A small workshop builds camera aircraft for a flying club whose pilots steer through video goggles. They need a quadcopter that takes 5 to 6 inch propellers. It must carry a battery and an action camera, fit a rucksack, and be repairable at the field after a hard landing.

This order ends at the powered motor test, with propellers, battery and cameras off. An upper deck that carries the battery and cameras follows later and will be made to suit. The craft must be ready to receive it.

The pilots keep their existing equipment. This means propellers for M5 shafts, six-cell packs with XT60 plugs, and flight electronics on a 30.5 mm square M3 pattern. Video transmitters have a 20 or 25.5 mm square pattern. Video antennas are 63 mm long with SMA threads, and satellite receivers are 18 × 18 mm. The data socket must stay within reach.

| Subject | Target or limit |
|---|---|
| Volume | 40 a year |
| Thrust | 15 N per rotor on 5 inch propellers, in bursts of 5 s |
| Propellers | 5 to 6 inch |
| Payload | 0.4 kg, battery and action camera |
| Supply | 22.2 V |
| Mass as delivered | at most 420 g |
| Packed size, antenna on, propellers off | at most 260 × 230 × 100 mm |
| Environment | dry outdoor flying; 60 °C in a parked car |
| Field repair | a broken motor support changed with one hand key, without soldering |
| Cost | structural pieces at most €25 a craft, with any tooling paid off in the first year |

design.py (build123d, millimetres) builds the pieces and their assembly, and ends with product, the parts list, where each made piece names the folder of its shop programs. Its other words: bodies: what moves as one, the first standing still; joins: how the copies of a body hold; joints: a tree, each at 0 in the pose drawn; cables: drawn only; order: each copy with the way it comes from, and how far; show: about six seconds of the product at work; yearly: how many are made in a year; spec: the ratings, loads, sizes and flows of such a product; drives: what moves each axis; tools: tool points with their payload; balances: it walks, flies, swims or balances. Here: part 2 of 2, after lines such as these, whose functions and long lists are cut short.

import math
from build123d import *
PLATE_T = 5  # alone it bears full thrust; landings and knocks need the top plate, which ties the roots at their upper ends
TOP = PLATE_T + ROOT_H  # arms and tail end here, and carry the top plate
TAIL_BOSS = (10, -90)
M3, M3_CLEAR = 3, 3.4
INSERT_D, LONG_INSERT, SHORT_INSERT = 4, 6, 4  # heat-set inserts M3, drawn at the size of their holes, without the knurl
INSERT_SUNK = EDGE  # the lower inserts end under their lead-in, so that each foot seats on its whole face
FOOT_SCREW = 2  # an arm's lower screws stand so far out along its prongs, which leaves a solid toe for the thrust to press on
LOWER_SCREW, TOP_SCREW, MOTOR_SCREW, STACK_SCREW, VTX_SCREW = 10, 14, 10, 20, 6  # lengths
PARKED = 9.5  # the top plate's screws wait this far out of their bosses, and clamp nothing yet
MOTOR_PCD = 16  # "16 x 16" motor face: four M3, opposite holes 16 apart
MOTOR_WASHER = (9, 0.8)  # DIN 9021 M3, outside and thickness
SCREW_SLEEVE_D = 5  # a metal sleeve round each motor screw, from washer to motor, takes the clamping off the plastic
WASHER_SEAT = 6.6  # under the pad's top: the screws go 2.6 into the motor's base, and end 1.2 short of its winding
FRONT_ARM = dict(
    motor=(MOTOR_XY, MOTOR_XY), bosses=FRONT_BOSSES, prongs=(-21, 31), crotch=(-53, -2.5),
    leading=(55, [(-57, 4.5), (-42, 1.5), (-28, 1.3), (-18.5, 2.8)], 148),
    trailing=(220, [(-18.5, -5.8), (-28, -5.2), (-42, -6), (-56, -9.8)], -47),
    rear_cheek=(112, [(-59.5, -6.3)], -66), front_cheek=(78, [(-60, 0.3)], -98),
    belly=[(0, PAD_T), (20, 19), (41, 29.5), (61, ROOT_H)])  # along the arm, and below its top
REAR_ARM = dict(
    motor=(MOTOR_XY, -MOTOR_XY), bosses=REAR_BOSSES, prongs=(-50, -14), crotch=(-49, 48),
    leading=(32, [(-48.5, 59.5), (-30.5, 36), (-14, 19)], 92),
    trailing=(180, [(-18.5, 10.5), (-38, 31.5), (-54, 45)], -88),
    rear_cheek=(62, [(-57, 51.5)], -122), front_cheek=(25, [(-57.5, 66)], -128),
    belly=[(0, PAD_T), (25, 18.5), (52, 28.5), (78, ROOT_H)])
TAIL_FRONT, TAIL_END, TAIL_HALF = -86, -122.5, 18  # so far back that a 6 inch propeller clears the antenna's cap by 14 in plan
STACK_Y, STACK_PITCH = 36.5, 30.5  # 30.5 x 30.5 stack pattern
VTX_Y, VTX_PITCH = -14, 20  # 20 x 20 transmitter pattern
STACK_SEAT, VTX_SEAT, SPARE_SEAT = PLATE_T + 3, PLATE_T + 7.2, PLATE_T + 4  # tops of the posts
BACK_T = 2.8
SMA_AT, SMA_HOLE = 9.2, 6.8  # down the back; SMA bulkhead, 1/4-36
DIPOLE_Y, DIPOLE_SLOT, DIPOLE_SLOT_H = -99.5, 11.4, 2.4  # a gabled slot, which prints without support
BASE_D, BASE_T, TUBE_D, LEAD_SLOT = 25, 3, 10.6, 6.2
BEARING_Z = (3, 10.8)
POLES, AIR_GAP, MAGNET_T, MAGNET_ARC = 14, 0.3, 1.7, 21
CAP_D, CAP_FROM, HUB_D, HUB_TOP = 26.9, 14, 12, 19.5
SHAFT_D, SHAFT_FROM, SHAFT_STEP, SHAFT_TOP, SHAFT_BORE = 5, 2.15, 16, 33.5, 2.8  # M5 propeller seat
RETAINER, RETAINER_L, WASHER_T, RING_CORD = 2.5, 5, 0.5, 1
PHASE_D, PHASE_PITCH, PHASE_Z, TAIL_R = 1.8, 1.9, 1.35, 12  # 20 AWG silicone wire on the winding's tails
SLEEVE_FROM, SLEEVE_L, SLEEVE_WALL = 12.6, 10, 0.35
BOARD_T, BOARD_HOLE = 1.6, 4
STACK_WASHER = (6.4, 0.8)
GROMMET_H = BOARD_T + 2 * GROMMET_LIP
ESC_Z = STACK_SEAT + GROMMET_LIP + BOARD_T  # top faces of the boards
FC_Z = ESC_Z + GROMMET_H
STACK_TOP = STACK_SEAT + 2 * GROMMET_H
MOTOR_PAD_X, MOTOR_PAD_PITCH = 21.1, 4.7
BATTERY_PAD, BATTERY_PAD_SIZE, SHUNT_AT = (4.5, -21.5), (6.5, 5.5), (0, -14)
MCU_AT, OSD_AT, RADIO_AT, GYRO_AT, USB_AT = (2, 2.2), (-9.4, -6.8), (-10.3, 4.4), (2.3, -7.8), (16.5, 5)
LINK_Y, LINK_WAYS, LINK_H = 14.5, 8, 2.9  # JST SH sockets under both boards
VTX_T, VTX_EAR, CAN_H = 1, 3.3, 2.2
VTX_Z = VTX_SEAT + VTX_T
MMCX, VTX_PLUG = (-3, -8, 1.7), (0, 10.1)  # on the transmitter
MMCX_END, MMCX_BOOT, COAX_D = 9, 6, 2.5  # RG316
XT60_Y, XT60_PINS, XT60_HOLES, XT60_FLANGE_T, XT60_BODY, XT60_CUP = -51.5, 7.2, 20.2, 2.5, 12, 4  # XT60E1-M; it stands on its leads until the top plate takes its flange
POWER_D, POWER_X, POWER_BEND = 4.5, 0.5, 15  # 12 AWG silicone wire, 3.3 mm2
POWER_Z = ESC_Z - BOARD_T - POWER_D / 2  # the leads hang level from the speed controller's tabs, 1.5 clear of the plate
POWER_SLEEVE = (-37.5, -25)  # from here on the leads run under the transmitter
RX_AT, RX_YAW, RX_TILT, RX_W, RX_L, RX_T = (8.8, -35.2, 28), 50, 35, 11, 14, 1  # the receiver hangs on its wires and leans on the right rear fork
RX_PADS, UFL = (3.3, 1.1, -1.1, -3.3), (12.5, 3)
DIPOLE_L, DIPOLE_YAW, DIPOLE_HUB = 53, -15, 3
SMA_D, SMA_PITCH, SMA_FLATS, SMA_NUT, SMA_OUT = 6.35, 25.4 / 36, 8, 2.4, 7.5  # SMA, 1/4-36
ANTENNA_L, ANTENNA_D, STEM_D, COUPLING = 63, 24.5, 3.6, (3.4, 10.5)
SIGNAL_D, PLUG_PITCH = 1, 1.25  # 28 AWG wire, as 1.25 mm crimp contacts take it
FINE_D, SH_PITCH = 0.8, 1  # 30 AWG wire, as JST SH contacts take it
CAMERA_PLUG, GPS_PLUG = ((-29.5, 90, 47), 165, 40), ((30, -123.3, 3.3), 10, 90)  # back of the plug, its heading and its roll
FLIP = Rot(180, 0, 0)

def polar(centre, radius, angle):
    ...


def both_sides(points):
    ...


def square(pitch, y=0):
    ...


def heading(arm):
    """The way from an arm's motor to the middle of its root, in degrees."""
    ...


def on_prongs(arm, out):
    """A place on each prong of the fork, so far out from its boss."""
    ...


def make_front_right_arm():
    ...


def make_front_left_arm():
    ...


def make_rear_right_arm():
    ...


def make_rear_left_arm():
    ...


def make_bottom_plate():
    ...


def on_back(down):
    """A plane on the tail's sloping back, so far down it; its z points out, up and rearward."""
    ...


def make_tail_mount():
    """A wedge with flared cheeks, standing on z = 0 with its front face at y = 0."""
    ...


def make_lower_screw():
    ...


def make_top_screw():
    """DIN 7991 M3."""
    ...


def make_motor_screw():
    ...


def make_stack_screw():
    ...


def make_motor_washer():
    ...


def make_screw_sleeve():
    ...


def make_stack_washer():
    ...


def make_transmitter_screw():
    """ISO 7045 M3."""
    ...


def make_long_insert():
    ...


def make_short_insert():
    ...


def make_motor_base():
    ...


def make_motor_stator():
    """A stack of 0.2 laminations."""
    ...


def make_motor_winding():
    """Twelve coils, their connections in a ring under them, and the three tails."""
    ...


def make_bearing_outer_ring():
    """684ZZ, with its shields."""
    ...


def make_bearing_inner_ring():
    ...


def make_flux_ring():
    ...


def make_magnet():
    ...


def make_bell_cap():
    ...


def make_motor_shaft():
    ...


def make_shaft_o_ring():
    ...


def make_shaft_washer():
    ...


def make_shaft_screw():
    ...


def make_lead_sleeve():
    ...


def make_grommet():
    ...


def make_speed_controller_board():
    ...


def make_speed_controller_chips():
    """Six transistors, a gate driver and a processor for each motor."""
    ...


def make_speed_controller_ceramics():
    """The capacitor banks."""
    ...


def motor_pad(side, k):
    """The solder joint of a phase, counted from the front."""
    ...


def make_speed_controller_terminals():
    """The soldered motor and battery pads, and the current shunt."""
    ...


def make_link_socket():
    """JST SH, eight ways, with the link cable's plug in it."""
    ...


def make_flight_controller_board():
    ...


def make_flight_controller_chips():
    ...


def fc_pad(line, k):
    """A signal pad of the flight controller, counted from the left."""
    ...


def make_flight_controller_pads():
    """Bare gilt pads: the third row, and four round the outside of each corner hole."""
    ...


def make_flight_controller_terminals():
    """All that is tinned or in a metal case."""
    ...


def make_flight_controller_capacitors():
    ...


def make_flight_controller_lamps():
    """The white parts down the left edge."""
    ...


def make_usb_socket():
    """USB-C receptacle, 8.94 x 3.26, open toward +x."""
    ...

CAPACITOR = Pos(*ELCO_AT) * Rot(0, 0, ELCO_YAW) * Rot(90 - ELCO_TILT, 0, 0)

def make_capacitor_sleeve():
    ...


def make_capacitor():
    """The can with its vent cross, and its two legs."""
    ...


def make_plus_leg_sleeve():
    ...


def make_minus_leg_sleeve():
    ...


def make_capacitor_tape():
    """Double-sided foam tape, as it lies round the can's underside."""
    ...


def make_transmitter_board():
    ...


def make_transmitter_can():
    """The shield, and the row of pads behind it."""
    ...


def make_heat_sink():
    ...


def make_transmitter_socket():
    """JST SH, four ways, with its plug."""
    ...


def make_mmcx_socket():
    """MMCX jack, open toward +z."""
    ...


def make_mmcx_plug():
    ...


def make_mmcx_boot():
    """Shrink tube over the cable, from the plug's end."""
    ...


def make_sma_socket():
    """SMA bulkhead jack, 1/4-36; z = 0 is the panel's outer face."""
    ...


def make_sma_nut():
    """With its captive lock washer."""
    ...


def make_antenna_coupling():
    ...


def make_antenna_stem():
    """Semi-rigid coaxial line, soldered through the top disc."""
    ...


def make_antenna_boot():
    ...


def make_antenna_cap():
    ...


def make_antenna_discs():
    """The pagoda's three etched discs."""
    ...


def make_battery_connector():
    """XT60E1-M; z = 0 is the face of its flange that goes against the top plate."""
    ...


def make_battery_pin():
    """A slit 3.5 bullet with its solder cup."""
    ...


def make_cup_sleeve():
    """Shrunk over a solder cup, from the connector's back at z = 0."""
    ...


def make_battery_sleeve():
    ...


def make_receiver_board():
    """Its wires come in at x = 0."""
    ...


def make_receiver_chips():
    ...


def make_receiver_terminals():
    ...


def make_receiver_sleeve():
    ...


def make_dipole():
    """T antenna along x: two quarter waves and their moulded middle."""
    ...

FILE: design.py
def plug(ways=4):
    """A 1.25 mm crimp housing, from its back along +x."""
    with BuildPart() as housing:
        Box(5, PLUG_PITCH * ways + 0.6, 2.4, align=(Align.MIN, Align.CENTER, Align.CENTER))
        Box(1, PLUG_PITCH * ways + 1.6, 3.2, align=(Align.MIN, Align.CENTER, Align.CENTER))
        with BuildSketch(Plane.YZ.offset(5)):
            with GridLocations(PLUG_PITCH, 0, ways, 1):
                Rectangle(0.7, 0.9)
        extrude(amount=-2.5, mode=Mode.SUBTRACT)
    return housing.part


def make_camera_plug():
    return plug()


def make_satellite_plug():
    return plug()


# ================================================================ places
ARMS = [(FRONT_ARM, -1), (FRONT_ARM, 1), (REAR_ARM, 1), (REAR_ARM, -1)]
ROTORS = ["front left", "front right", "rear right", "rear left"]
PADS = [Pos(side * arm["motor"][0], arm["motor"][1], TOP) for arm, side in ARMS]
MOTORS = [pad * Rot(0, 0, 90 + side * (heading(arm) - 90)) for pad, (arm, side) in zip(PADS, ARMS)]
BOSSES = [(side * x, y) for arm, side in ARMS for x, y in arm["bosses"]] + both_sides([TAIL_BOSS])
FEET = [(side * x, y) for arm, side in ARMS for x, y in on_prongs(arm, FOOT_SCREW)] + both_sides([TAIL_BOSS])
UNDER_PADS = [at * Rot(0, 0, 45 + 90 * k) * Pos(MOTOR_PCD / 2, 0, -WASHER_SEAT) * FLIP for at in MOTORS for k in range(4)]
ESC, FC, VTX = Pos(0, STACK_Y, ESC_Z), Pos(0, STACK_Y, FC_Z), Pos(0, VTX_Y, VTX_Z)
VTX_SCREWS = square(VTX_PITCH, VTX_Y)[1::2]
VTX_SOCKET = VTX * Pos(*VTX_PLUG) * Rot(0, 0, -90)
COAX = VTX * Pos(*MMCX) * Rot(90, 0, 0)
SMA = on_back(SMA_AT).location
XT60 = Pos(0, XT60_Y, TOP)
RECEIVER = Pos(*RX_AT) * Rot(0, 0, RX_YAW) * Rot(0, -RX_TILT, 0)
DIPOLE = Pos(0, DIPOLE_Y, PLATE_T + DIPOLE_HUB / 2) * Rot(0, 0, DIPOLE_YAW)
CAMERA_END, GPS_END = (Pos(*at) * Rot(0, 0, way) * Rot(roll, 0, 0) for at, way, roll in (CAMERA_PLUG, GPS_PLUG))

# ================================================================ leads
def point(place, x=0, y=0, z=0):
    return (place * Pos(x, y, z)).position


def stations(points, step):
    """Places and directions at even steps along a smooth curve."""
    curve = Edge.make_spline([Vector(p) for p in points])
    count = math.ceil(curve.length / step)
    return [(curve.position_at(k / count), curve.tangent_at(k / count)) for k in range(count + 1)]


def strand(way, offset, roll=0, turns=0, step=6):
    """Points of one wire that lies beside a way, or winds round it."""
    places = stations(way, step)
    return [at + (along.cross(Vector(0, 0, 1)).normalized() * offset).rotate(Axis((0, 0, 0), along), roll + 360 * turns * k / (len(places) - 1)) for k, (at, along) in enumerate(places)]


def lead(d, colour, points):
    return {"d": d, "finish": colour, "through": [["frame", list(at), list(along)] for at, along in stations(points, 3)]}


def twisted(colours, starts, way, ends, turns, roll=0, d=SIGNAL_D):
    """Signal wires laid up together between their own terminals."""
    radius = 0.55 * d / math.sin(math.pi / len(colours))
    return [lead(d, colour, [*start, *strand(way, radius, roll + 360 * k / len(colours), turns, 4), *end]) for k, (colour, start, end) in enumerate(zip(colours, starts, ends))]


def off_pad(line, k, way, slant=0):
    """A wire's first two points, lying on its pad and leaving along y."""
    return [fc_pad(line, k), fc_pad(line, k) + Vector(slant, 2.2 * way, 0.7)]


def into_plug(place, k):
    return [point(place, x, (k - 1.5) * PLUG_PITCH) for x in (-2, 0.5)]


def phases(arm, way, landings):
    """Three wires side by side out of each motor's sleeve, along its arm, down through the fork, and onto their pads."""
    motor = MOTORS[ARMS.index((arm, 1))]
    way = [*(point(motor, r, 0, PHASE_Z) for r in (TAIL_R - 0.3, SLEEVE_FROM + 3, SLEEVE_FROM + 7, SLEEVE_FROM + SLEEVE_L + 1)), *way]
    wires = [[*strand(way, k * PHASE_PITCH), *map(Vector, landing), motor_pad(1, pad) + Vector(math.copysign(1.2, landing[-1][0] - MOTOR_PAD_X), 0, 0)]
             for k, (landing, pad) in zip((-1, 0, 1), landings)]
    return [lead(PHASE_D, "black", [(side * p.X, p.Y, p.Z) for p in wire]) for side in (1, -1) for wire in wires]


def battery_lead(side, colour):
    """Down from its cup past the pigtail, beside its fellow through the sleeve, and past the saddle to its tab."""
    pin, run, pad = side * XT60_PINS / 2, POWER_X + side * (POWER_D + 0.1) / 2, side * BATTERY_PAD[0]
    closing = {0: 0, 15: 0, 30: 0, 45: 0.22, 60: 0.56, 75: 0.85, 90: 1}  # degrees round the bend, and how far it has closed in
    bend = [(pin + (run - pin) * part, XT60_Y + POWER_BEND * (1 - math.cos(math.radians(a))), POWER_Z + POWER_BEND * (1 - math.sin(math.radians(a)))) for a, part in closing.items()]
    along = [*((run, y, POWER_Z) for y in (-31, POWER_SLEEVE[1], -18)), *((side * x, y, POWER_Z) for x, y in POWER_SPREAD), (pad, STACK_Y + BATTERY_PAD[1], POWER_Z)]
    return lead(POWER_D, colour, [(pin, XT60_Y, TOP - XT60_BODY - XT60_CUP + 0.5), *bend, *along])


def link_wire(k, colour):
    x, y, z = k - (LINK_WAYS - 1) / 2, STACK_Y + LINK_Y + 3, (ESC_Z + FC_Z) / 2 - BOARD_T - LINK_H / 2
    loop = [(x, y + 1.3 + GROMMET_H / 2 * math.cos(a), z + GROMMET_H / 2 * math.sin(a)) for a in map(math.radians, range(-90, 91, 30))]
    return lead(0.7, colour, [(x, y, z - GROMMET_H / 2), *loop, (x, y, z + GROMMET_H / 2)])


RED, YELLOW, BLUE, GREEN, WHITE, BLACK = "#d8382e plastic", "#e8cc30 plastic", "#4660c8 plastic", "#1c9c6c plastic", "#f0f0ec plastic", "black rubber"

POWER_SPREAD = [(3.4, -4), (4.3, 2), (4.6, 8)]  # between the transmitter's posts, and past the saddle
# Phases, on the right side: the middle wire's way, then each wire's last points and its pad
FRONT_PHASE_WAY = [(52, 86.6, 42.7), (38, 86, 43), (28.5, 85.3, 40.5), (21, 84, 33.5), (14.8, 80.5, 26), (12.4, 73.5, 20.5), (13.8, 66, 17.5), (16.3, 61, 16.2)]
FRONT_LANDINGS = [([(20.8, 54.7, 17.8), (19.4, 48.2, 17.4)], 2), ([(19.7, 54.1, 15.7), (19, 48.5, 15.6)], 1), ([(19, 54.3, 14)], 0)]
REAR_PHASE_WAY = [(58, -59, 42.7), (42, -43.8, 43.2), (33, -34, 40.3), (25.5, -26.5, 31.5), (18.7, -18.5, 24), (14.7, -7.5, 19), (16, 2.5, 17), (20.3, 12.5, 15.6)]
REAR_LANDINGS = [([(19.5, 19, 15.7), (19.3, 24.5, 15.6)], 4), ([(21.8, 19, 14.5)], 5), ([(24.3, 19, 14.8), (24.8, 27, 14.6)], 3)]
# Camera (supply, video, ground): each wire's colour, pad, way over the left front arm, and place in the plug
CAMERA_WIRES = [
    (RED, 0, [(-4.5, 60, 26), (-2.2, 65, 31.5), (-3.5, 71, 37), (-9.5, 79.5, 44), (-15, 85.5, 46.8), (-21, 88.3, 47.3)], 2),
    (YELLOW, 2, [(-0.8, 60, 25), (1.3, 65, 30), (-1.5, 70.5, 35.6), (-11, 81, 42.7), (-19.5, 86.5, 46.2)], 3),
    (BLUE, 3, [(1.5, 60, 23.3), (3.2, 64.5, 27.5), (-1, 70.5, 33.5), (-9.5, 78, 39.5), (-14.5, 85.5, 43.5), (-21, 90.3, 46.3)], 1)]
CAMERA_SPARE_WAY = [(-23.8, 94.5, 46.5), (-22.5, 99, 47.8), (-17.5, 101, 49), (-10, 100.5, 50), (-2.5, 99, 51), (5, 97.5, 52)]  # the camera's menu wire, which stays free, tucked in across the nose
# Satellite receiver: two pairs, laid loose over the left rear arm and the tail; with the module they go through the tail's channel and window
GPS_DATA_WAY = [(-6.5, 9.5, 24.5), (-11.5, 3, 30), (-15, -4.5, 37), (-16.5, -12.5, 43.5), (-24, -19, 47.5), (-26.5, -26, 50.5), (-25, -33.5, 53), (-21.5, -40.5, 53), (-16, -46.5, 49.5), (-13.7, -54, 46),
                (-12.5, -62.5, 44.4), (-12.5, -71.5, 44.2), (-12.6, -81, 44.2),
                (-12.3, -90.5, 44), (-12.5, -99, 40), (-11, -105.5, 34), (-7.5, -112, 27), (-2.5, -119, 19), (7.5, -127, 9.5), (16, -128, 5.5), (23, -125.8, 4.6)]
GPS_SUPPLY_WAY = [(-9.8, 8.5, 24), (-15.5, 0.5, 31), (-16.5, -8, 37.5), (-25, -16.5, 44.5), (-29.3, -24, 48), (-28.8, -32, 51), (-24.5, -39.5, 52.5), (-17.5, -46.5, 47), (-11.5, -53.5, 43.8),
                  (-9.8, -62.5, 43.8), (-9.8, -71.5, 43.9), (-9.8, -81, 44),
                  (-9.8, -90.5, 44.2), (-10.5, -100, 36.7), (-10.3, -109, 27.5), (-7.5, -116.5, 20.3), (-2.5, -123, 15.5), (6.5, -128, 7.3), (16.5, -128.3, 2), (23, -125.8, 2)]
RECEIVER_WAY = [(7, 42, 22.8), (8.3, 32, 23.5), (9.5, 21, 23.5), (10.5, 11, 24), (9.8, -2, 26.5), (8.5, -14, 25.5), (9.5, -22.5, 22.5)]
TRANSMITTER_WAY = [(-4, 9.3, 23.3), (-8, 3.5, 21.8), (-7.5, -6, 22.3), (-1, -11.5, 22.2), (7, -9.5, 22.3), (13.5, -3.5, 22.5), (17.3, 1.5, 22.8), (14.5, 7.5, 21), (10.3, 4.5, 18.8), (9, 0, 18)]
BUZZER_WAY = [(15, 10, 21.3), (21.5, 11.8, 20), (27.3, 17.2, 20), (32.2, 26.4, 18), (35.7, 39, 15.5), (36.6, 51.5, 14)]  # it hangs below the USB plug's way
BUZZER_ENDS = [[(36.7, 60, 13.5), (38.4, 69, 13)], [(35.6, 58, 14), (33.7, 63.5, 13.5)]]  # still free
PIGTAIL_WAY = [(-1.6, -42.5, 15.4), (-0.1, -48.5, 16.4), (0, -54, 17.2), (0, -65, 17.2), (0, -76.5, 17.1), (0, -82.2, 18.1)]
DIPOLE_WAY = [(8, -42.5, 23), (8, -49, 14), (4, -59, 8), (2, -66, 6.9), (1.5, -76, 6.6), (1.3, -86, 6.6)]


def leads():
    return [
        battery_lead(-1, BLACK),
        battery_lead(1, RED),
        *phases(FRONT_ARM, FRONT_PHASE_WAY, FRONT_LANDINGS),
        *phases(REAR_ARM, REAR_PHASE_WAY, REAR_LANDINGS),
        *[link_wire(k, colour) for k, colour in enumerate((RED, BLACK, YELLOW, YELLOW, BLUE, BLUE, WHITE, GREEN))],
        *[lead(SIGNAL_D, colour, [*off_pad("front", pad, 1), *way, *into_plug(CAMERA_END, pin)]) for colour, pad, way, pin in CAMERA_WIRES],
        lead(0.9, BLACK, [*into_plug(CAMERA_END, 0)[::-1], *CAMERA_SPARE_WAY]),
        *twisted((WHITE, YELLOW), [off_pad("rear", k, -1) for k in (3, 2)], GPS_DATA_WAY, [into_plug(GPS_END, k) for k in (3, 2)], 6, 180),
        *twisted((BLACK, RED), [off_pad("rear", k, -1) for k in (1, 0)], GPS_SUPPLY_WAY, [into_plug(GPS_END, k) for k in (1, 0)], 6, 180),
        *twisted((RED, GREEN, YELLOW, BLACK), [*(off_pad("front", k, -1) for k in (7, 8, 9)), off_pad("second", 9, -1)], RECEIVER_WAY,
                 [[point(RECEIVER, 1, y, z) for z in (-4.5, -RX_T - 0.3)] for y in RX_PADS], -1, 285),
        *twisted((RED, BLACK, YELLOW, WHITE), [off_pad("rear", k, -1, -0.6) for k in range(4, 8)], TRANSMITTER_WAY,
                 [[point(VTX_SOCKET, (1.5 - k) * SH_PITCH, y, LINK_H / 2) for y in (3, 1.5)] for k in range(4)], 1.45, -5, FINE_D),
        *twisted((GREEN, WHITE), [off_pad("rear", k, -1, 0.2) for k in (8, 9)], BUZZER_WAY, BUZZER_ENDS, 3),
        lead(COAX_D, BLACK, [*(point(COAX, z=MMCX_END + z) for z in (-0.5, MMCX_BOOT / 2, MMCX_BOOT)), *PIGTAIL_WAY, point(SMA, z=-18.5), point(SMA, z=-12.5)]),
        lead(0.8, BLACK, [point(RECEIVER, *UFL, 1), point(RECEIVER, 9, 1, 1.7), point(RECEIVER, 1, -3.5, 1.5), *DIPOLE_WAY, point(DIPOLE, y=4.5), point(DIPOLE, y=1)])]


if __name__ == "__main__":
    long_insert, short_insert, grommet, link_socket = make_long_insert(), make_short_insert(), make_grommet(), make_link_socket()
    lower_screw, top_screw, motor_screw, stack_screw, vtx_screw = make_lower_screw(), make_top_screw(), make_motor_screw(), make_stack_screw(), make_transmitter_screw()
    base, stator, winding, lead_sleeve = make_motor_base(), make_motor_stator(), make_motor_winding(), make_lead_sleeve()
    cap, flux_ring, magnet, shaft = make_bell_cap(), make_flux_ring(), make_magnet(), make_motor_shaft()
    outer_ring, inner_ring, o_ring, washer, shaft_screw = make_bearing_outer_ring(), make_bearing_inner_ring(), make_shaft_o_ring(), make_shaft_washer(), make_shaft_screw()
    battery_pin, cup_sleeve, motor_washer, stack_washer = make_battery_pin(), make_cup_sleeve(), make_motor_washer(), make_stack_washer()
    screw_sleeve = make_screw_sleeve()
    assembly = Compound(children=[
        Location() * make_bottom_plate(),  # Bottom plate-1
        PADS[0] * make_front_left_arm(),  # Front left arm-1
        PADS[1] * make_front_right_arm(),  # Front right arm-1
        PADS[2] * make_rear_right_arm(),  # Rear right arm-1
        PADS[3] * make_rear_left_arm(),  # Rear left arm-1
        Pos(0, TAIL_FRONT, PLATE_T) * make_tail_mount(),  # Tail mount-1
        *[Pos(x, y, TOP) * long_insert for x, y in BOSSES],  # Long insert
        *[Pos(x, y, PLATE_T + INSERT_SUNK) * FLIP * long_insert for x, y in FEET],  # Long insert
        *[Pos(x, y, STACK_SEAT) * short_insert for x, y in square(STACK_PITCH, STACK_Y)],  # Short insert
        *[Pos(x, y, VTX_SEAT) * short_insert for x, y in square(VTX_PITCH, VTX_Y)],  # Short insert
        *[Pos(x, y) * FLIP * lower_screw for x, y in FEET],  # Lower screw
        *[Pos(x, y, TOP + PARKED) * top_screw for x, y in BOSSES[:8]],  # Top screw
        *[at * base for at in MOTORS],  # Motor base
        *[at * stator for at in MOTORS],  # Motor stator
        *[at * winding for at in MOTORS],  # Motor winding
        *[at * Pos(SLEEVE_FROM, 0, PHASE_Z) * lead_sleeve for at in MOTORS],  # Lead sleeve
        *[at * Pos(0, 0, z) * outer_ring for at in MOTORS for z in BEARING_Z],  # Bearing outer ring
        *[at * Pos(0, 0, z) * inner_ring for at in MOTORS for z in BEARING_Z],  # Bearing inner ring
        *[at * cap for at in MOTORS],  # Bell cap
        *[at * flux_ring for at in MOTORS],  # Flux ring
        *[at * Rot(0, 0, 360 * k / POLES) * magnet for at in MOTORS for k in range(POLES)],  # Magnet
        *[at * shaft for at in MOTORS],  # Motor shaft
        *[at * Pos(0, 0, (SHAFT_FROM + BEARING_Z[0]) / 2) * o_ring for at in MOTORS],  # Shaft O-ring
        *[at * Pos(0, 0, SHAFT_FROM) * washer for at in MOTORS],  # Shaft washer
        *[at * Pos(0, 0, SHAFT_FROM - WASHER_T) * FLIP * shaft_screw for at in MOTORS],  # Shaft screw
        *[at * Pos(0, 0, -WASHER_SEAT) * screw_sleeve for at in UNDER_PADS],  # Screw sleeve
        *[at * motor_washer for at in UNDER_PADS],  # Motor washer
        *[at * Pos(0, 0, MOTOR_WASHER[1]) * motor_screw for at in UNDER_PADS],  # Motor screw
        ESC * make_speed_controller_board(),  # Speed controller board-1
        ESC * make_speed_controller_chips(),  # Speed controller chips-1
        ESC * make_speed_controller_ceramics(),  # Speed controller ceramics-1
        ESC * make_speed_controller_terminals(),  # Speed controller terminals-1
        ESC * Pos(0, LINK_Y, -BOARD_T) * link_socket,  # Speed controller socket-1
        FC * make_flight_controller_board(),  # Flight controller board-1
        FC * make_flight_controller_chips(),  # Flight controller chips-1
        FC * make_flight_controller_pads(),  # Flight controller pads-1
        FC * make_flight_controller_terminals(),  # Flight controller terminals-1
        FC * make_flight_controller_capacitors(),  # Flight controller capacitors-1
        FC * make_flight_controller_lamps(),  # Flight controller lamps-1
        FC * Pos(*USB_AT) * make_usb_socket(),  # USB socket-1
        FC * Pos(0, LINK_Y, -BOARD_T) * link_socket,  # Flight controller socket-1
        *[Pos(x, y, STACK_SEAT + k * GROMMET_H) * grommet for k in range(2) for x, y in square(STACK_PITCH, STACK_Y)],  # Grommet
        *[Pos(x, y, STACK_TOP) * stack_washer for x, y in square(STACK_PITCH, STACK_Y)],  # Stack washer
        *[Pos(x, y, STACK_TOP + STACK_WASHER[1]) * stack_screw for x, y in square(STACK_PITCH, STACK_Y)],  # Stack screw
        CAPACITOR * make_capacitor(),  # Capacitor-1
        CAPACITOR * make_capacitor_sleeve(),  # Capacitor sleeve-1
        CAPACITOR * make_plus_leg_sleeve(),  # Plus leg sleeve-1
        CAPACITOR * make_minus_leg_sleeve(),  # Minus leg sleeve-1
        CAPACITOR * make_capacitor_tape(),  # Capacitor tape-1
        VTX * make_transmitter_board(),  # Transmitter board-1
        VTX * make_transmitter_can(),  # Transmitter can-1
        VTX * Pos(0, 0, CAN_H) * make_heat_sink(),  # Heat sink-1
        VTX_SOCKET * make_transmitter_socket(),  # Transmitter socket-1
        COAX * make_mmcx_socket(),  # MMCX socket-1
        *[Pos(x, y, VTX_Z) * vtx_screw for x, y in VTX_SCREWS],  # Transmitter screw
        COAX * make_mmcx_plug(),  # MMCX plug-1
        COAX * make_mmcx_boot(),  # MMCX boot-1
        SMA * make_sma_socket(),  # SMA socket-1
        SMA * make_sma_nut(),  # SMA nut-1
        SMA * make_antenna_coupling(),  # Antenna coupling-1
        SMA * make_antenna_stem(),  # Antenna stem-1
        SMA * make_antenna_boot(),  # Antenna boot-1
        SMA * make_antenna_cap(),  # Antenna cap-1
        SMA * make_antenna_discs(),  # Antenna discs-1
        XT60 * make_battery_connector(),  # Battery connector-1
        *[XT60 * Pos(side * XT60_PINS / 2, 0) * battery_pin for side in (-1, 1)],  # Battery pin
        *[XT60 * Pos(side * XT60_PINS / 2, 0, -XT60_BODY) * cup_sleeve for side in (-1, 1)],  # Cup sleeve
        Pos(POWER_X, POWER_SLEEVE[0], POWER_Z) * Rot(0, 0, 90) * make_battery_sleeve(),  # Battery sleeve-1
        RECEIVER * make_receiver_board(),  # Receiver board-1
        RECEIVER * make_receiver_chips(),  # Receiver chips-1
        RECEIVER * make_receiver_terminals(),  # Receiver terminals-1
        RECEIVER * make_receiver_sleeve(),  # Receiver sleeve-1
        DIPOLE * make_dipole(),  # Dipole-1
        CAMERA_END * make_camera_plug(),  # Camera plug-1
        GPS_END * make_satellite_plug(),  # Satellite plug-1
    ])


# ================================================================ the product
def copies(name, first, count=1):
    return [f"{name}-{first + k}" for k in range(count)]


def unit(name, parts):
    """The parts of one bought unit, each as (finish, material, grams)."""
    return {part: {"bought": name, "finish": finish, "material": material, "grams": grams} for part, (finish, material, grams) in parts.items()}


def whole(parts):
    return [f"{name}-1" for name in parts]


def thread(male, d, pitch, low, high, x=0, y=0):
    return {"male": male, "d": d, "pitch": pitch, "from": [x, y, high], "to": [x, y, low]}


def printed(folder):
    return {"folder": folder, "material": "PETG", "finish": "#2a2a2e plastic"}  # carbon-filled PETG


def with_washers(kind, first, way):
    """The steps for four screws, each of which comes with its washer on."""
    return [step for k in range(first, first + 4) for step in (
        {"group": f"{kind} screw {k}", "steps": [{"put": [f"{kind} washer-{k}"]}, {"put": [f"{kind} screw-{k}"], "from": way, "travel": 25}]},
        {"put": [f"@{kind} screw {k}"], "from": way, "travel": 45})]


def still(k):
    return [f"{name}-{k + 1}" for name in ("Motor base", "Motor stator", "Motor winding", "Lead sleeve")] + copies("Bearing outer ring", 2 * k + 1, 2)


def turning(k):
    return [f"{name}-{k + 1}" for name in ("Bell cap", "Flux ring", "Motor shaft", "Shaft O-ring", "Shaft washer", "Shaft screw")] + copies("Bearing inner ring", 2 * k + 1, 2) + copies("Magnet", POLES * k + 1, POLES)


BLACK_STEEL, LAMINATE, CHIP, NYLON, GOLD, TIN = "blackened steel", "#15181c plastic", "#3a3a3e plastic", "#efece2 plastic", "gold", "tin"
motor = unit("brushless outrunner motor 2207 1950KV, 12N14P, 6S 41 A peak, M5 shaft", {
    "Motor base": ("#18181c paint", "aluminium 7075-T6", 3), "Motor stator": ("#39423f paint", "electrical steel M270-35A", 7.8), "Motor winding": ("copper", "copper", 4.2),
    "Lead sleeve": ("black rubber", "polyolefin", 0.1), "Bearing outer ring": ("steel", "bearing steel 100Cr6", 0.65), "Bearing inner ring": ("steel", "bearing steel 100Cr6", 0.3),
    "Bell cap": ("#d8323c paint", "aluminium 7075-T6", 2.2), "Flux ring": ("#14161e paint", "steel", 7), "Magnet": ("nickel", "neodymium N52", 0.36),
    "Motor shaft": ("stainless steel", "stainless steel 420", 2.6), "Shaft O-ring": ("black rubber", "rubber NBR", 0.02), "Shaft washer": ("brass", "brass C260", 0.1), "Shaft screw": (BLACK_STEEL, "steel", 0.3)})
esc = unit("four-in-one speed controller module 3-6S 4 x 50 A, 30.5 x 30.5", {
    "Speed controller board": (LAMINATE, "FR4", 7.5), "Speed controller chips": (CHIP, "epoxy", 3), "Speed controller ceramics": ("#b08a5a plastic", "ceramic", 1),
    "Speed controller terminals": (TIN, "tin", 2.5), "Speed controller socket": (NYLON, "PA6", 0.3)})
fc = unit("flight controller module F405, 3-6S, 5 V 2 A and 9 V 2 A, 30.5 x 30.5", {
    "Flight controller board": (LAMINATE, "FR4", 5.3), "Flight controller chips": (CHIP, "epoxy", 1.4), "Flight controller pads": (GOLD, "copper", 0.05), "Flight controller terminals": (TIN, "tin", 1.4),
    "Flight controller capacitors": ("#e2b85a plastic", "epoxy", 0.1), "Flight controller lamps": (NYLON, "epoxy", 0.1), "USB socket": ("stainless steel", "stainless steel 304", 0.7), "Flight controller socket": (NYLON, "PA6", 0.3)})
capacitor = unit("low-ESR electrolytic capacitor 1000 uF 35 V, 10 x 22, with sleeved legs", {
    "Capacitor": ("aluminium", "aluminium", 2.6), "Capacitor sleeve": ("#121816 plastic", "PET", 0.2), "Plus leg sleeve": (RED, "polyolefin", 0.01), "Minus leg sleeve": (BLACK, "polyolefin", 0.01)})
vtx = unit("video transmitter module 5.8 GHz 800 mW, 5 V 0.75 A, 20 x 20", {
    "Transmitter board": (LAMINATE, "FR4", 2), "Transmitter can": ("nickel", "nickel silver", 1.6), "Heat sink": ("aluminium", "aluminium 6063-T6", 1.4), "Transmitter socket": (NYLON, "PA6", 0.2), "MMCX socket": (GOLD, "brass", 0.4)})
antenna = unit("pagoda antenna 5.8 GHz RHCP, SMA", {
    "Antenna coupling": (BLACK_STEEL, "brass", 1.8), "Antenna stem": ("#8c8f94 plastic", "copper", 2.8), "Antenna boot": ("#f0535a plastic", "polyolefin", 0.4),
    "Antenna cap": ("#d42a38 plastic", "ABS", 1.8), "Antenna discs": ("#b5202c plastic", "FR4", 1.6)})
xt60 = unit("battery connector XT60E1-M on 12 AWG leads, 60 A, 180 A in bursts", {
    "Battery connector": ("#f6d820 plastic", "PA6", 1.8), "Battery pin": (GOLD, "brass", 1.2), "Cup sleeve": (BLACK, "polyolefin", 0.05)})
mmcx = unit("MMCX plug of the RG316 pigtail", {"MMCX plug": (GOLD, "brass", 0.4), "MMCX boot": (BLACK, "polyolefin", 0.03)})
receiver = unit("radio receiver module 2.4 GHz, 5 V 0.1 A", {"Receiver board": (LAMINATE, "FR4", 0.4), "Receiver chips": (CHIP, "epoxy", 0.1), "Receiver terminals": (TIN, "tin", 0.1), "Receiver sleeve": ("clear", "polyolefin", 0.15)})
motor["Motor base"]["threads"] = [thread(False, M3, 0.5, BASE_T, 0, *tuple(polar((0, 0), MOTOR_PCD / 2, 45 + 90 * k))[:2]) for k in range(4)]
motor["Motor shaft"]["threads"] = [thread(True, SHAFT_D, 0.8, HUB_TOP + 1, SHAFT_TOP), thread(False, RETAINER, 0.45, SHAFT_FROM + RETAINER_L + 1, SHAFT_FROM)]
motor["Shaft screw"]["threads"] = [thread(True, RETAINER, 0.45, -RETAINER_L, 0)]
antenna["Antenna coupling"]["threads"] = [thread(False, SMA_D, SMA_PITCH, SMA_OUT, COUPLING[0])]

ARM_NAMES = [f"{name.capitalize()} arm-1" for name in ROTORS]
HOSTS = [name for name in (*ARM_NAMES, "Tail mount-1") for _ in range(2)]
UP, DOWN, OUT = [0, 0, 1], [0, 0, -1], list(on_back(0).z_dir)
SENSE = [-1, 1, -1, 1]  # the front pair turns inward

product = {
    "name": "Printed 5-6 inch FPV quadcopter",
    "yearly": 40,

    "pieces": {
        "Bottom plate": printed("bottom_plate"),
        "Front left arm": printed("front_left_arm"),
        "Front right arm": printed("front_right_arm"),
        "Rear right arm": printed("rear_right_arm"),
        "Rear left arm": printed("rear_left_arm"),
        "Tail mount": printed("tail_mount"),
        "Long insert": {"bought": f"INSERT M3x{LONG_INSERT}"},
        "Short insert": {"bought": f"INSERT M3x{SHORT_INSERT}"},
        # All screws run free, and get a drop of a locker made for plastics (cyanoacrylate; the anaerobic kind crazes PETG) as they are tightened
        # Lower screws, 0.2 N m: 330 N each, 13 MPa in the countersink; the feet stay seated under full thrust
        # Motor and transmitter screws, 0.15 N m: 250 N each, 22 MPa in a motor screw's sleeve, which keeps its length when warm plastic has settled
        "Lower screw": {"bought": f"ISO10642 M3x{LOWER_SCREW}", "finish": BLACK_STEEL},
        "Top screw": {"bought": f"countersunk socket screw DIN 7991 M3x{TOP_SCREW}", "finish": BLACK_STEEL, "material": "steel", "grams": 0.8, "threads": [thread(True, M3, 0.5, -TOP_SCREW, -1.7)]},
        "Motor screw": {"bought": f"ISO7380 M3x{MOTOR_SCREW}", "finish": BLACK_STEEL},
        "Motor washer": {"bought": "large washer DIN 9021 M3, captive on its screw", "finish": BLACK_STEEL, "material": "steel", "grams": 0.35},
        "Screw sleeve": {"bought": f"aluminium spacer sleeve 3.2 x {SCREW_SLEEVE_D}, cut to {WASHER_SEAT}", "finish": "aluminium", "material": "aluminium", "grams": 0.2},
        "Stack screw": {"bought": f"ISO7380 M3x{STACK_SCREW}", "finish": BLACK_STEEL},
        "Stack washer": {"bought": "nylon washer 3.2 x 6.4 x 0.8, captive on its screw", "finish": "#2a2a2e plastic", "material": "PA6", "grams": 0.02},
        "Transmitter screw": {"bought": f"ISO7045 M3x{VTX_SCREW}", "finish": BLACK_STEEL},
        "Grommet": {"bought": "silicone stack grommet M3, 8 high unsqueezed", "finish": "#e0c020 plastic", "material": "silicone", "grams": 0.17},
        "Capacitor tape": {"bought": "double-sided acrylic foam tape 1 mm", "finish": "#3a3a3e plastic", "material": "foam", "grams": 0.04},
        "SMA socket": {"bought": "SMA bulkhead jack of the RG316 pigtail", "finish": GOLD, "material": "brass", "grams": 3, "threads": [thread(True, SMA_D, SMA_PITCH, -BACK_T, SMA_OUT)]},
        "SMA nut": {"bought": "SMA nut 1/4-36 with lock washer", "finish": GOLD, "material": "brass", "grams": 0.5, "threads": [thread(False, SMA_D, SMA_PITCH, 0, SMA_NUT)]},
        "Battery sleeve": {"bought": "shrink tube 10 mm", "finish": "#f6d820 plastic", "material": "polyolefin", "grams": 0.2},
        "Dipole": {"bought": "T dipole antenna 2.4 GHz with U.FL lead", "finish": "black rubber", "material": "copper", "grams": 0.7},
        "Camera plug": {"bought": "crimp plug 1.25 mm, 4 ways", "finish": NYLON, "material": "PA6", "grams": 0.1},
        "Satellite plug": {"bought": "crimp plug 1.25 mm, 4 ways, for a GPS module", "finish": NYLON, "material": "PA6", "grams": 0.1},
        **motor, **esc, **fc, **capacitor, **vtx, **mmcx, **antenna, **xt60, **receiver},
    "bodies": {"frame": ["Bottom plate-1"], **{f"{name} rotor": turning(k) for k, name in enumerate(ROTORS)}},
    "joins": [
        *[[f"Long insert-{k + 1}", host, "press"] for k, host in enumerate(2 * HOSTS)],  # knurled and melted in
        *[[name, "Bottom plate-1", "press"] for name in copies("Short insert", 1, 8)],  # knurled and melted in
        *[[f"Screw sleeve-{k + 1}", ARM_NAMES[k // 4], "press"] for k in range(16)],
        *[[name, board, "snap"] for first, board in ((1, "Speed controller board-1"), (5, "Flight controller board-1")) for name in copies("Grommet", first, 4)],
        ["Capacitor-1", "Speed controller terminals-1", "solder"],
        *[["Capacitor tape-1", name, "glue"] for name in ("Bottom plate-1", "Capacitor sleeve-1")],
        ["MMCX plug-1", "MMCX socket-1", "press"],  # it snaps in by a spring ring and pulls out by hand
        *[[f"Shaft screw-{k}", f"Motor shaft-{k}", "glue"] for k in range(1, 5)],  # thread locker
        ["Dipole-1", "Bottom plate-1", "glue"]],  # double-sided tape under its middle
    "joints": [{"name": name, "type": "hinge", "on": "frame", "moves": f"{name} rotor", "at": list(at.position), "axis": UP} for name, at in zip(ROTORS, MOTORS)],
    # 4.9 mN m an ampere: 15 A rated, 41 A peak; 30,000 rpm under load. A 5 inch propeller takes 0.02 N m to hover with the payload, and 0.18 for 15 N
    # A 6 inch propeller takes 2.5 times that at one speed: with it the flight controller's motor output limit is set to 70%, which gives 33 A and 11 N a motor (40 A on a full pack)
    "drives": [{"joint": name, "by": [f"Motor stator-{k + 1}", f"Flux ring-{k + 1}"], "rated": 0.07, "peak": 0.2, "speed": 180000, "brake": False} for k, name in enumerate(ROTORS)],
    "tools": [{"on": "Bottom plate-1", "at": [0, 0, TOP], "payload_kg": 0.4}],  # battery and action camera, which ride on the top plate
    "balances": True,  # once closed and given propellers it flies
    # Rails:
    #   battery, 22.2 V (6S), 60 A rated and 164 A for 5 s: XT60 -> two 12 AWG leads -> speed controller's tabs, with 1000 uF across them
    #   battery, 22.2 V, 1 A: speed controller -> link cable -> flight controller's regulators
    #   5 V, 2 A, from the flight controller: radio receiver 0.1 A, transmitter 0.75 A, camera 0.2 A, satellite receiver 0.05 A, buzzer
    #   3.3 V, 0.5 A, on the flight controller: processor, inertial sensor, barometer
    # Each motor has one 50 A channel of the speed controller and three phase wires; its angle comes from the back EMF, and it brakes through its windings.
    # The link cable carries the four throttle signals and the shunt's reading. The receiver's four wires bring the pilot's sticks and arming switch.
    # Stop: disarming or a lost link cuts all four channels; pulling the XT60 isolates.
    # Like all its kind it has no fuse: the regulators limit their own current, the flight controller warns of low cells, and the first run is through a current limiter.
    # A 5 s burst warms the battery leads' copper by 70 K at most; they hang clear of the plate. The motors breathe through their pads, in the propellers' wash.
    # Heat leaves through the open sides. The transmitter sends 25 mW until armed, as its sink needs moving air for more.
    "cables": leads(),
    "order": [
        {"put": ["Bottom plate-1"]},
        {"put": copies("Short insert", 1, 8), "from": UP, "travel": 10},
        *[step for k, name in enumerate(ROTORS) for step in (
            {"group": f"{name} arm", "steps": [
                {"put": [ARM_NAMES[k]]},
                {"put": copies("Long insert", 2 * k + 1, 2), "from": UP, "travel": 10},
                {"put": copies("Long insert", 2 * k + 11, 2), "from": DOWN, "travel": 10},
                {"put": copies("Screw sleeve", 4 * k + 1, 4), "from": UP, "travel": 10},
                {"put": still(k) + turning(k), "from": UP, "travel": 15},
                *with_washers("Motor", 4 * k + 1, DOWN)]},
            {"put": [f"@{name} arm"], "from": UP, "travel": 50},
            {"put": copies("Lower screw", 2 * k + 1, 2), "from": DOWN, "travel": 15})],
        {"group": "speed controller", "steps": [{"put": whole(esc)}, {"put": copies("Grommet", 1, 4), "from": UP, "travel": 10}]},
        {"put": ["@speed controller"], "from": UP, "travel": 50},
        # the battery lead is soldered under the speed controller's tabs, and is laid in with it
        {"put": ["Battery sleeve-1"], "from": UP, "travel": 45},
        {"put": ["Battery connector-1", *copies("Battery pin", 1, 2), *copies("Cup sleeve", 1, 2)], "from": UP, "travel": 30},
        {"put": whole(vtx), "path": [[0, -5, 0], [0, 0, 45]]},  # it slides forward under the saddle
        {"put": copies("Transmitter screw", 1, 2), "from": UP, "travel": 45},
        {"put": ["Capacitor tape-1"], "from": UP, "travel": 30},
        {"put": whole(capacitor), "from": UP, "travel": 40},
        {"group": "flight controller", "steps": [{"put": whole(fc)}, {"put": copies("Grommet", 5, 4), "from": UP, "travel": 10}]},
        {"put": ["@flight controller"], "from": UP, "travel": 40},
        *with_washers("Stack", 1, UP),
        {"put": ["Dipole-1"], "from": UP, "travel": 45},
        {"group": "tail", "steps": [
            {"put": ["Tail mount-1"]},
            {"put": copies("Long insert", 9, 2), "from": UP, "travel": 10},
            {"put": copies("Long insert", 19, 2), "from": DOWN, "travel": 10},
            {"put": ["SMA socket-1"], "from": [-v for v in OUT], "travel": 40},
            {"put": ["SMA nut-1"], "from": OUT, "travel": 12}]},
        {"put": ["@tail"], "from": UP, "travel": 50},
        {"put": copies("Lower screw", 9, 2), "from": DOWN, "travel": 15},
        {"put": whole(mmcx), "path": [[0, -4, 0], [0, 0, 45]]},  # the pigtail's other end, led between the battery wires
        {"put": whole(antenna), "from": OUT, "travel": 15},
        {"put": whole(receiver), "from": UP, "travel": 30},
        {"put": ["Camera plug-1", "Satellite plug-1"], "from": UP, "travel": 30},
        {"put": copies("Top screw", 1, 8), "from": UP, "travel": 15}],
    # the motor test: each in turn for its place and sense, then all four together
    "show": [
        *[{"move": {name: 360 * sense}, "seconds": 0.7} for name, sense in zip(ROTORS, SENSE)],
        {"move": {name: 2160 * sense for name, sense in zip(ROTORS, SENSE)}, "seconds": 3.5, "steady": True}],
    "spec": {
        "grams": 385,
        "volts": 22.2,
        "mates": [[name, "M5"] for name in copies("Motor shaft", 1, 4)],
        "loads": [{"on": name, "newtons": 15, "way": UP} for name in copies("Motor base", 1, 4)]},  # thrust at full throttle
}
